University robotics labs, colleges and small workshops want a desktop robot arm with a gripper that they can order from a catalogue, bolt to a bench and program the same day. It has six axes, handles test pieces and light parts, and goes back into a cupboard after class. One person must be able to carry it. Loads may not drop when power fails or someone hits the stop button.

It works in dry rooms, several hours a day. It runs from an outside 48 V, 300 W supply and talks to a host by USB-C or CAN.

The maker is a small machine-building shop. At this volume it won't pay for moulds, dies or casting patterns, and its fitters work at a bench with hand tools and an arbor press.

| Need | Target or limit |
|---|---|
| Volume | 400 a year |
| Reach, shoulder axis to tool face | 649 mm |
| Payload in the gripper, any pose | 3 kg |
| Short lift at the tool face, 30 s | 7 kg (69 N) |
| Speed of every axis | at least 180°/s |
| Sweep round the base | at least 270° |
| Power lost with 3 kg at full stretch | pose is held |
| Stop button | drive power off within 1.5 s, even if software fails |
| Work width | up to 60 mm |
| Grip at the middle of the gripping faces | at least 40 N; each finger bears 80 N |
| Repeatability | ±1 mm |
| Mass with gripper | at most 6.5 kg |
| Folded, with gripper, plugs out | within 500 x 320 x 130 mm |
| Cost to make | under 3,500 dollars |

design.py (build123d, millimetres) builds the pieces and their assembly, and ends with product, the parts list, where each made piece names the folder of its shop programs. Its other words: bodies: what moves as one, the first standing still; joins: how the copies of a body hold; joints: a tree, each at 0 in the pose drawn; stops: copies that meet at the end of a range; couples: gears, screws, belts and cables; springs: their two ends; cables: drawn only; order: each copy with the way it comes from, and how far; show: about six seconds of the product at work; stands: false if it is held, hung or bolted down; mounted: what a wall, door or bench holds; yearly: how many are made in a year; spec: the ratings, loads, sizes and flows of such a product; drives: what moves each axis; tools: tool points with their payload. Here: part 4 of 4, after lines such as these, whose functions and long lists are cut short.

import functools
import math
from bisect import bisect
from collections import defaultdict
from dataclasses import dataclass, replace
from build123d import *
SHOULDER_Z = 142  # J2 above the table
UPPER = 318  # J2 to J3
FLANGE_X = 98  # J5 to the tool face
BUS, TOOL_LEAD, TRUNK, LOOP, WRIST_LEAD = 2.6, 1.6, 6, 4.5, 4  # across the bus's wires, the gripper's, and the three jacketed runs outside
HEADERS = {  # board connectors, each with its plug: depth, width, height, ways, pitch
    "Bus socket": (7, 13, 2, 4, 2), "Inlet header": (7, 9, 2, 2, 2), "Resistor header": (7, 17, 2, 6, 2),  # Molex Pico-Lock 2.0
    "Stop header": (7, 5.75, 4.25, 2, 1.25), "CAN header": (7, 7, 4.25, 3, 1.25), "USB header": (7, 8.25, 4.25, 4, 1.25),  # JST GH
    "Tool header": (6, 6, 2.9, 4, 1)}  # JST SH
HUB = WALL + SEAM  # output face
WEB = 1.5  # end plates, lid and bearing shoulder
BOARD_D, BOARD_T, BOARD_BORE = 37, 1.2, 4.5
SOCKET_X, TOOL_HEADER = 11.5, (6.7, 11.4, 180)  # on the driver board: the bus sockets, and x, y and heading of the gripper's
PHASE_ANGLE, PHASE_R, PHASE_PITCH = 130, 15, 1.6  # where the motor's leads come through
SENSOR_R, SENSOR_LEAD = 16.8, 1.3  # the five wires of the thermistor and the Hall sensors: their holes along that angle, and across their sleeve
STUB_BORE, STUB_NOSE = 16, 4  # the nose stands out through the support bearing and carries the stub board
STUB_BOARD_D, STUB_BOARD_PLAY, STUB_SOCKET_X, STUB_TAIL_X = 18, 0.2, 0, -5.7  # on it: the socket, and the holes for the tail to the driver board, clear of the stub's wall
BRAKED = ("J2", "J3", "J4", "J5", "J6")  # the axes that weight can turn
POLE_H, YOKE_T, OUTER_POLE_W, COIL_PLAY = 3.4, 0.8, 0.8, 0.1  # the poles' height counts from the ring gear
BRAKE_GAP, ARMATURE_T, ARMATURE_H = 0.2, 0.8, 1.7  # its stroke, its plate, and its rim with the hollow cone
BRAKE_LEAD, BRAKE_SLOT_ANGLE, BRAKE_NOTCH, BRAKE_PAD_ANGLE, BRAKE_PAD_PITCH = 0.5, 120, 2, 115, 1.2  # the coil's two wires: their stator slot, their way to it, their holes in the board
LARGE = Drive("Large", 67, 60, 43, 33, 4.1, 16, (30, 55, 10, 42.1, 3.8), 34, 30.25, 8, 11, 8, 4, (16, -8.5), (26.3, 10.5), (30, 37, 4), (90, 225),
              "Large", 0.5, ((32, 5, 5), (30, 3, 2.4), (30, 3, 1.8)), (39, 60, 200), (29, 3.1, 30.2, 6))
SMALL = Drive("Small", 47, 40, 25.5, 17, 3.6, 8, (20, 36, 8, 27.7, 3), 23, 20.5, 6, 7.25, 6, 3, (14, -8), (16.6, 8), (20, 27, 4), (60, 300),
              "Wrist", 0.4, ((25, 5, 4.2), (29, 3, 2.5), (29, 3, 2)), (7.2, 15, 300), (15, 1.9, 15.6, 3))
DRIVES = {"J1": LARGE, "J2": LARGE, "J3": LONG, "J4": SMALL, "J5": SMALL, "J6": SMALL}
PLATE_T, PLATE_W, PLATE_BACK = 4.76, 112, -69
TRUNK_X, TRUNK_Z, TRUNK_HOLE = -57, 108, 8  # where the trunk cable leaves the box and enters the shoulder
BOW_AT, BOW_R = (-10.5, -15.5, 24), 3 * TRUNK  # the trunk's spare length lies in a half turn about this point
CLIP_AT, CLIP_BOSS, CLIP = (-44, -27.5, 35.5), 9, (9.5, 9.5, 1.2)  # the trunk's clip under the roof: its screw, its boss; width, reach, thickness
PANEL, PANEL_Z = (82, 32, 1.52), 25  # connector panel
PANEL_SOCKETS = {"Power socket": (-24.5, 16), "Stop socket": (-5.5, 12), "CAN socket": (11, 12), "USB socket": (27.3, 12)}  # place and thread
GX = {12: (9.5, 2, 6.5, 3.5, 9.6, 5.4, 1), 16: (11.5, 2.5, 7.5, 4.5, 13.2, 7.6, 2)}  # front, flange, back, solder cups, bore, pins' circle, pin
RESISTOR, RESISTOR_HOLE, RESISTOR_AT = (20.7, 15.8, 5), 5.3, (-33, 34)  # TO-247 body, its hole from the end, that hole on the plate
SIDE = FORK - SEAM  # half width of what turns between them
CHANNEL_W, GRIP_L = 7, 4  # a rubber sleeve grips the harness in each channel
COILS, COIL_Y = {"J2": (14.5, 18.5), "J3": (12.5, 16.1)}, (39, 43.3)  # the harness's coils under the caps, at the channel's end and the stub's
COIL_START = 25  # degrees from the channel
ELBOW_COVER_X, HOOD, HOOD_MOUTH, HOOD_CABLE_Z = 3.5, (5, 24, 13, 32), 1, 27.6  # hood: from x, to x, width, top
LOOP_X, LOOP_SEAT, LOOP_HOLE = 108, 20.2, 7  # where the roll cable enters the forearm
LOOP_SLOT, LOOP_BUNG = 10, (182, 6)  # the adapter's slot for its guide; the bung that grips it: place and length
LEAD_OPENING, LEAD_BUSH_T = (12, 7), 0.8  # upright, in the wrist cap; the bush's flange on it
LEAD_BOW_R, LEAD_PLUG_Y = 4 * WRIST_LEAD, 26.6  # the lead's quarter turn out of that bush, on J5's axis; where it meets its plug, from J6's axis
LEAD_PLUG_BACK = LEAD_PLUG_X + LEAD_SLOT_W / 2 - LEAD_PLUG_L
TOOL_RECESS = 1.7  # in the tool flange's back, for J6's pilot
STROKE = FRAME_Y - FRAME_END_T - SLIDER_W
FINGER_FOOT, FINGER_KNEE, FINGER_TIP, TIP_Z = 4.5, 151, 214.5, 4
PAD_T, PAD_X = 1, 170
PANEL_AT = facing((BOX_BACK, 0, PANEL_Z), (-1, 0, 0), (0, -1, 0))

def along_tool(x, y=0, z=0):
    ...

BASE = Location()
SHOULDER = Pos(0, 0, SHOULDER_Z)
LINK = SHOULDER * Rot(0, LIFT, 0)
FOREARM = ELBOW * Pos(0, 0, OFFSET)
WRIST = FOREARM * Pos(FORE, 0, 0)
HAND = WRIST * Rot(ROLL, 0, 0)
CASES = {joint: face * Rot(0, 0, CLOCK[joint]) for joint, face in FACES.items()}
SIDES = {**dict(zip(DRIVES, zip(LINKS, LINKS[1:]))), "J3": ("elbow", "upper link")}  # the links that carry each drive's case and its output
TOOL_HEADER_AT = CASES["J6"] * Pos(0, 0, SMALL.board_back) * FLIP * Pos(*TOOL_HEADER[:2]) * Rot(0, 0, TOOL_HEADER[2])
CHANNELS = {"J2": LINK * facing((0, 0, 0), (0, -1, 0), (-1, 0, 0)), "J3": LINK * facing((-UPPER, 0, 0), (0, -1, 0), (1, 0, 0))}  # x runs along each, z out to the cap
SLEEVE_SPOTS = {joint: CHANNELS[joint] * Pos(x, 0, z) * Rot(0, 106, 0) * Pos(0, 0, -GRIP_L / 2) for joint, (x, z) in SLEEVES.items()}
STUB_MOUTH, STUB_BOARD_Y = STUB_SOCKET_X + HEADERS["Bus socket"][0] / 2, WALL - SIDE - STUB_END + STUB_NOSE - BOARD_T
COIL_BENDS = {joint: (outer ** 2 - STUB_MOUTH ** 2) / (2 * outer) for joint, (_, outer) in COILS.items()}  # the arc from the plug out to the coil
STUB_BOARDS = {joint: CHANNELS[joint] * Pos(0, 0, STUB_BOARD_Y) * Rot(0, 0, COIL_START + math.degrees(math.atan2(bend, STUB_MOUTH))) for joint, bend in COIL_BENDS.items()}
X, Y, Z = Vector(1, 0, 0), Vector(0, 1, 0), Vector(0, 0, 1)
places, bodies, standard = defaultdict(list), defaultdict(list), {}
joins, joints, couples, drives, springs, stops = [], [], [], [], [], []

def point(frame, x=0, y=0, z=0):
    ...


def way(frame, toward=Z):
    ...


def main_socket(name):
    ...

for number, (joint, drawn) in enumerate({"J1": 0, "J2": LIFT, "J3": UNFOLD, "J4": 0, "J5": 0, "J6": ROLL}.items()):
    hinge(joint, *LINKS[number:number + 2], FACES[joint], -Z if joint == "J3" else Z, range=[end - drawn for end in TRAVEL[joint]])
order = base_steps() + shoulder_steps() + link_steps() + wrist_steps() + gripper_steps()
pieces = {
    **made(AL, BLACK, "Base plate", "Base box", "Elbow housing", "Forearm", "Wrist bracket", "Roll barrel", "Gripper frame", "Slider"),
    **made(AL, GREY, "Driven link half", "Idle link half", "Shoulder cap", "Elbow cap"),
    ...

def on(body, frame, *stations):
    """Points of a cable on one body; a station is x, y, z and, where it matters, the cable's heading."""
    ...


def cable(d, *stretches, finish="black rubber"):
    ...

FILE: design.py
def backward(stretch):
    return [[body, at, *([-v for v in toward] for toward in heading)] for body, at, *heading in reversed(stretch)]


def from_header(body, name, at):
    depth, _, height, _, _ = HEADERS[name]
    return on(body, at, (depth / 2, 0, max(height / 2, BUS / 2), X))


def from_rim(joint, side=1):
    """Out of a driver board's outer socket, toward the notch in the case."""
    return on(SIDES[joint][0], CASES[joint], (side * (SOCKET_X + HEADERS["Bus socket"][0] / 2), 0, DRIVES[joint].board_back - BUS / 2, X * side))


def from_centre(joint):
    """Out of the inner socket and round onto the axis, through the lid."""
    start, z = HEADERS["Bus socket"][0] / 2 - SOCKET_X, DRIVES[joint].board_back - BUS / 2
    return on(SIDES[joint][0], CASES[joint], (start, 0, z, X), (0, 0, z + start, -Z))


def spiral(body, frame, *stations):
    """Points round a frame's z; a station is radius, angle and height."""
    return [p for r, angle, z in stations for p in on(body, frame * Rot(0, 0, angle), (r, 0, z))]


def stub_tail(joint):
    """From the driver board's inner socket to the stub board, in a loose turn that lets the lid stand off while it is plugged."""
    body, seat, mouth = SIDES[joint][0], STUB_BOARDS[joint], from_centre(joint)[:1]
    x, y, z = (seat.inverse() * Pos(*mouth[0][1])).position
    start = math.degrees(math.atan2(y, x))
    sweep = 270 + (270 - start) % 360
    turn = [(STUB_BORE / 2 - BUS, start + sweep * k / 8, z + (-z - 4) * k / 7) for k in range(2, 8)]
    return mouth + spiral(body, seat, *turn) + on(body, seat, (STUB_TAIL_X, 0, 0, Z))


def service_coil(joint):
    """From the stub board's socket, once round under the cap and through the channel's sleeve; like a clock's spring, it winds up as the joint opens."""
    (inner, outer), (near, far), seat, bend = COILS[joint], COIL_Y, STUB_BOARDS[joint], COIL_BENDS[joint]
    turn = [(inner + (outer - inner) * k / 12, COIL_START + 30 * k, near + (far - near) * k / 12) for k in range(12, -1, -1)]
    return (from_header(SIDES[joint][0], "Bus socket", seat * Pos(STUB_SOCKET_X, 0, BOARD_T)) + on(SIDES[joint][0], seat, (STUB_MOUTH + bend, -bend, far - STUB_BOARD_Y - 0.4, -Y))
            + spiral("upper link", CHANNELS[joint], *turn) + on("upper link", SLEEVE_SPOTS[joint], (0, 0, 0, Z), (0, 0, GRIP_L, Z)))


def wrist_lead():
    """Out of the bush along J5's axis, so that the joint twists it and its bow keeps its shape: a quarter turn, and two like arcs down to the plug."""
    mouth = SIDE + LEAD_BUSH_T
    crown, plug = Vector(LEAD_BOW_R, -mouth - LEAD_BOW_R), Vector(LEAD_PLUG_BACK, -LEAD_PLUG_Y)
    slope = 2 * X.get_angle(plug - crown)
    return on("forearm", WRIST, (0, -mouth, 0, -Y)) + on("wrist", WRIST, (*crown, X), (*(crown + plug) / 2, X.rotate(Axis.Z, slope)), (*plug, X))


def from_panel(name):
    x, size = PANEL_SOCKETS[name]
    return on("base", PANEL_AT, (x, 0, -PANEL[2] - GX[size][2] - GX[size][3], -Z))


def to_main(name):
    return backward(from_header("base", name, main_socket(name)))


def motor_leads(joint):
    """Three phases, and the sleeved lead of the thermistor and the Hall sensors."""
    s, body = DRIVES[joint], SIDES[joint][0]
    frame = CASES[joint] * Rot(0, 0, PHASE_ANGLE)
    tail = (s.gap_d / 2 + 1.3, s.stack_back - 2.5, -X) if s is LARGE else (PHASE_R, s.stack_back - s.winding, -Z)
    phases = [cable(1.4, on(body, frame, (tail[0], y, *tail[1:]), (PHASE_R, y, s.board_front, -Z)), finish=colour)
              for y, colour in ((-PHASE_PITCH, "yellow plastic"), (0, "blue plastic"), (PHASE_PITCH, "green plastic"))]
    sensor = on(body, frame, (max(tail[0], SENSOR_R), 0, tail[1] - 1.2 * (s is LARGE), tail[2]), (SENSOR_R, 0, s.plate_back + 0.5, -Z), (SENSOR_R, 0, s.board_front))
    return [*phases, cable(SENSOR_LEAD, sensor, finish="white plastic")]


def brake_leads(joint):
    """From the coil past the armature's rim, along a slot mouth of the stator, in which they are bonded, and through the rear plate beside the motor's leads."""
    s, body, at = DRIVES[joint], SIDES[joint][0], CASES[joint]
    slot, hole, pads = (at * Rot(0, 0, angle) for angle in (BRAKE_SLOT_ANGLE, PHASE_ANGLE, BRAKE_PAD_ANGLE))
    mouth = s.gap_d / 2 + 0.6
    return [cable(BRAKE_LEAD, on(body, slot * Pos(0, side * BRAKE_LEAD / 2, 0), (s.coil_pocket[1] / 2 - COIL_PLAY, 0, s.gear_back - WEB - BRAKE_LEAD / 2), (mouth, 0, s.stack_front, -Z), (mouth, 0, s.stack_back, -Z)),
                  on(body, hole, *((PHASE_R - 1.2, side * BRAKE_LEAD / 2, z, -Z) for z in (s.plate_back + WEB, s.plate_back - BRAKE_LEAD))),
                  on(body, pads, (PHASE_R + side * BRAKE_PAD_PITCH / 2, 0, s.board_front)), finish=colour)
            for side, colour in ((1, "red plastic"), (-1, "black plastic"))]


# Supply: 48 V, 6.5 A from an outside 300 W unit, by the GX16 socket to the main board's 7 A fuse and surge clamp; the controller keeps the drives' sum under that.
# Main board: a step-down converter gives 3.3 V, 0.15 A to its controller and CAN transceiver; USB-C and the CAN socket go to the host.
# Bus switch: a MOSFET, which ramps the bus up in 10 ms at 1.5 A and cuts it in 0.2 ms, and behind it a relay with two contacts in series, which closes first and opens last.
# Braking: above 51 V the main board switches the 10 ohm resistor on the base plate across the bus. It takes 260 W; J2 and J3 give back 150 W when they lower
# 3 kg at full speed, and 220 W when both stop at their peak.
# Stop button: its normally closed contact, on the GX12 socket, cuts the drives in two ways that need no controller. After 0.3 to 0.45 s, in which the controller
# brakes the axes to rest, it turns off the MOSFET and the relay; and it feeds the relay's coil, which drops within 1.2 s even if that fails.
# There are no fans. The dropped relay puts the bus on a current sink, also when the supply fails, so the motors brake through their bridges' diodes.
# The sink lowers the bus by 90 V a second and takes 4.8 A at most. From full speed with 3 kg at full reach that is 52 N m on J2, 21 on J3 and 8 in the wrist,
# of which the motors give only what the holding brakes leave over.
# Holding brakes: 0.54 N m on J2's rotor, 0.15 N m on those of J3 to J6. Each coil hangs by two 34 AWG wires on the brake output of its driver board: the bus's
# 48 V (2.6 A at most) for 10 ms, one joint after the other, then 0.11 A, chopped from it. The bus feeds them, so the stop button or a power cut applies them with no controller.
# Bus: 48 V and ground (20 AWG thin-wall ETFE, 1.3 across, 6.5 A) with a CAN pair (26 AWG, 0.8 across), from the main board through J1 to J6 in a chain.
# Gripper: four 28 AWG wires from a header of their own on J6's board, behind a 0.75 A fuse, to the socket in the tool flange. Its motor (0.4 A at peak) has its own driver, encoder and brake.
# Each joint: its driver board makes 3.3 V from the bus, feeds the motor's three leads from MOSFET half bridges (peak: J1 and J2 6.5 A, J3 3.4 A, J4 to J6 3.7 A),
# reads the stator's thermistor and two Hall sensors, and carries the sensors of both encoders.
# Slack: the base's leads let the box lift 50 off its plate. The upper link's harness is plugged under the caps of J2 and J3, and lies there in a coil between two grips.
# J4's loop draws 27 through a nylon guide from a coil that ends in a bung. The trunk is gripped by its clip and its bush; at J1's ends it draws 54 of the 64 spare in the tray.
# Nothing pulls that back, so it does not saw in its guide: it stays out as a wider loop until it is pushed home for packing.
CLIP_CABLE = (CLIP_AT[1] - CLIP[1], CLIP_AT[2] - CLIP[2] - TRUNK / 2)
cables = [
    cable(BUS, from_panel("Power socket"), on("base", BASE, (-36, 35.5, 29.5), (-18, 38, 31.7, X), (-10, 36.5, 23.2, -Z), (-18, 35, 14.7, -X), (-25.5, 35, 14.7, -X)),
          to_main("Inlet header"), finish="red plastic"),
    cable(2, from_panel("Stop socket"), on("base", BASE, (-50.5, 12, 23, Y), (-50, 28, 19.5), (-39, 40.5, 22), (-19, 40, 27.5, X), (-13.5, 37, 22.5, -Z), (-18.5, 34, 17.5, -X)),
          to_main("Stop header"), finish="yellow plastic"),
    cable(2, from_panel("CAN socket"), on("base", BASE, (-50, -18, 22, -Y - 0.5 * Z), (-48, -33, 12.5), (-36, -41.5, 6.5, X), (-17, -41.5, 6.5, X), (-11, -38, 11), (-17, -34.5, 15.5, -X), (-28, -34.5, 15.5, -X)),
          to_main("CAN header"), finish="green plastic"),
    cable(2, from_panel("USB socket"), on("base", BASE, (-44, -36, 18), (-32, -40.5, 10), (-12, -37, 6, X), (-3, -33, 6, X), (4, -33, 12, Z), (-3, -33, 18, -X), (-19, -34, 17.5, -X)),
          to_main("USB header")),
    cable(2, on("base", Pos(*RESISTOR_AT, PLATE_T), (RESISTOR[0] - RESISTOR_HOLE + 3, 0, RESISTOR[2] / 2, X)), on("base", BASE, (2.5, 33.5, 14.7, X)),
          to_main("Resistor header"), finish="red plastic"),
    cable(BUS, from_centre("J1")[:1], on("base", BASE, (0.5, 7.5, 30, Y - 0.8 * Z), (6, 16.5, 24.5), (15, 27, 23, Y), (7, 35, 22, -X), (-1, 27, 20, -Y), (-2, 8, 16, -Y)), to_main("Bus socket")),
    cable(BUS, from_rim("J1"), on("base", BASE, (-36, 0, 33.5, -X), (-47, -6, 34), (-57, -22, 35), (-57.5, -29, 34, -Y), (-50, *CLIP_CABLE, X))),
    cable(TRUNK, on("base", BASE, (-50, *CLIP_CABLE, X), (-38, *CLIP_CABLE, X)), on("base", Pos(*BOW_AT), (0, -BOW_R, 0, X), (BOW_R, 0, 0, Y), (0, BOW_R, 0, -X)),
          on("base", BASE, (TRUNK_X + BOW_R, 0, BOW_AT[2], -X), (TRUNK_X, 0, BOW_AT[2] + BOW_R, Z), (TRUNK_X, 0, 50, Z), (-69, 0, 68), (-88, 0, 88, Z)),
          on("shoulder", BASE, (-68, 0, TRUNK_Z, X), (-42, 0, TRUNK_Z, X), (-32, 0, TRUNK_Z, X))),
    cable(BUS, on("shoulder", SHOULDER, (-32, 0, TRUNK_Z - SHOULDER_Z, X), (-20, -4, -36.5), (-15, -18, -40.5, -Y), (-8, -26.5, -41.8, X), (0, -27.5, -33.8, Z)), backward(from_rim("J2"))),
    *(cable(BUS / 2, stub_tail(joint)) for joint in STUB_BOARDS),  # their wires side by side
    cable(BUS, service_coil("J2"),
          on("upper link", LINK, (-35, -33.8, 0), (-44, -29.7, 0), (-53, -24.5, 0), (-66, -17, 5), (-86, -12, 11, -X), (-244, -12, 11, -X), (-264, -16, 5), (41 - UPPER, -23, 0), (30 - UPPER, -31.6, 0)),
          backward(service_coil("J3"))),
    cable(BUS, from_rim("J3"), on("elbow", FOREARM, (4.7, -27.5, -53.5), (6.1, -24.5, -48.4), (6.6, -19.6, -45.2), (8, -10, -33.5), (9, 0, -22, Z)), backward(from_rim("J4"))),
    cable(BUS, from_rim("J4", -1), on("elbow", FOREARM, (9, 0, 19.6, Z), (17, 0, HOOD_CABLE_Z, X), (19, 0, HOOD_CABLE_Z, X))),
    cable(LOOP, on("elbow", FOREARM, (19, 0, HOOD_CABLE_Z, X), (28, 0, HOOD_CABLE_Z, X), (56, 0, 36)),
          on("forearm", FOREARM, (88, 0, 45, X), (LOOP_X, 0, 25, -Z), (LOOP_X, 0, 17, -Z)),
          spiral("forearm", FOREARM * along_tool(0), (7, 150, 116), (12, 105, 124), (14.5, 55, 135), (15, 0, 141), (15.5, -45, 145), (14.5, -85, 152), (9.5, -125, 163), (1.5, -165, 176)),
          on("forearm", FOREARM, (LOOP_BUNG[0], 0, 0, X), (sum(LOOP_BUNG), 0, 0, X))),
    cable(BUS, on("forearm", FOREARM, (sum(LOOP_BUNG), 0, 0, X)), on("forearm", WRIST, (-25.2, -8.8, 0, -Y), (-25.2, -16, 0, -Y), (-17.2, -24, 0, X)), backward(from_rim("J5"))),
    cable(BUS, from_centre("J5")),
    cable(WRIST_LEAD, wrist_lead()),
    cable(BUS / 2, on("wrist", WRIST, (LEAD_PLUG_BACK + 4, -23.6, 0, 0.5 * Y - X), (LEAD_PLUG_BACK, -22.65, 0, -X), (40.2, -22.65, 0, -X), (36.2, -18.65, 0, Y)), backward(from_rim("J6"))),  # its wires side by side
    cable(TOOL_LEAD, from_header("wrist", "Tool header", TOOL_HEADER_AT), on("wrist", CASES["J6"], (-1.2, -5.5, SMALL.board_back - 4), (0, 0, SMALL.board_back + 0.6, Z)),
          on("hand", CASES["J6"], (0, 0, -20, Z), (0, 0, HUB + TOOL_RECESS, Z))),
    *(lead for joint in DRIVES for lead in motor_leads(joint)),
    *(lead for joint in BRAKED for lead in brake_leads(joint))]

product = {
    "name": "Six-axis desktop arm with gripper",
    "yearly": 400,
    "pieces": pieces,
    "bodies": {body: bodies[body] for body in sorted(bodies, key=lambda body: body != "base")},
    "joins": joins,
    "joints": joints,
    "couples": couples,
    "stops": [stop for k, jaw in enumerate(("left jaw", "right jaw"), 1) for stop in (
        {"joint": jaw, "at": 0, "between": [f"Finger pad-{k}", f"Finger pad-{3 - k}"]}, {"joint": jaw, "at": STROKE, "between": [f"Slider-{k}", "Gripper frame-1"]})] + stops,
    "springs": springs,
    "drives": drives,
    "tools": [{"on": "Tool flange-1", "at": point(WRIST, (PAD_X + FINGER_TIP) / 2), "payload_kg": 3}],  # between the pads
    "cables": cables,
    "order": order,
    "stands": False,
    "mounted": ["Base plate-1"],
    "show": [{"move": {f"{joint} brake": BRAKE_GAP for joint in BRAKED}, "seconds": 0.1},
             {"move": {"J1": -40, "J2": 55, "J3": 25, "J5": 55, "gripper": 360}, "seconds": 1.5},
             {"move": {"gripper": 120}, "seconds": 0.6},
             {"move": {"J1": 30, "J2": 25, "J3": 55, "J4": 80, "J5": 10, "J6": -90}, "seconds": 1.5},
             {"move": {"J1": 115, "J2": 60, "J3": 35, "J4": 0, "J5": 55, "J6": 70}, "seconds": 1.5},
             {"move": {"gripper": 360}, "seconds": 0.5},
             {"move": {"J1": 0, "J2": 0, "J3": 0, "J4": 0, "J5": 0, "J6": 0, "gripper": 0}, "seconds": 1.5},
             {"move": {f"{joint} brake": 0 for joint in BRAKED}, "seconds": 0.1}],
    "spec": {"grams": 5500, "volts": 48, "watts": 300,
             "work": [{"drive": "gripper", "by": "motor", "out": "left jaw", "travel": STROKE, "newtons": 40, "rated": 1600}],
             "loads": [{"on": "Tool flange-1", "newtons": 69, "way": [0, 0, -1], "at": point(WRIST, FLANGE_X)},  # 7 kg at peak
                       {"on": "Finger-1", "newtons": 80, "way": way(HAND, Y), "at": point(HAND, (PAD_X + FINGER_TIP) / 2, PAD_T)}]},
}
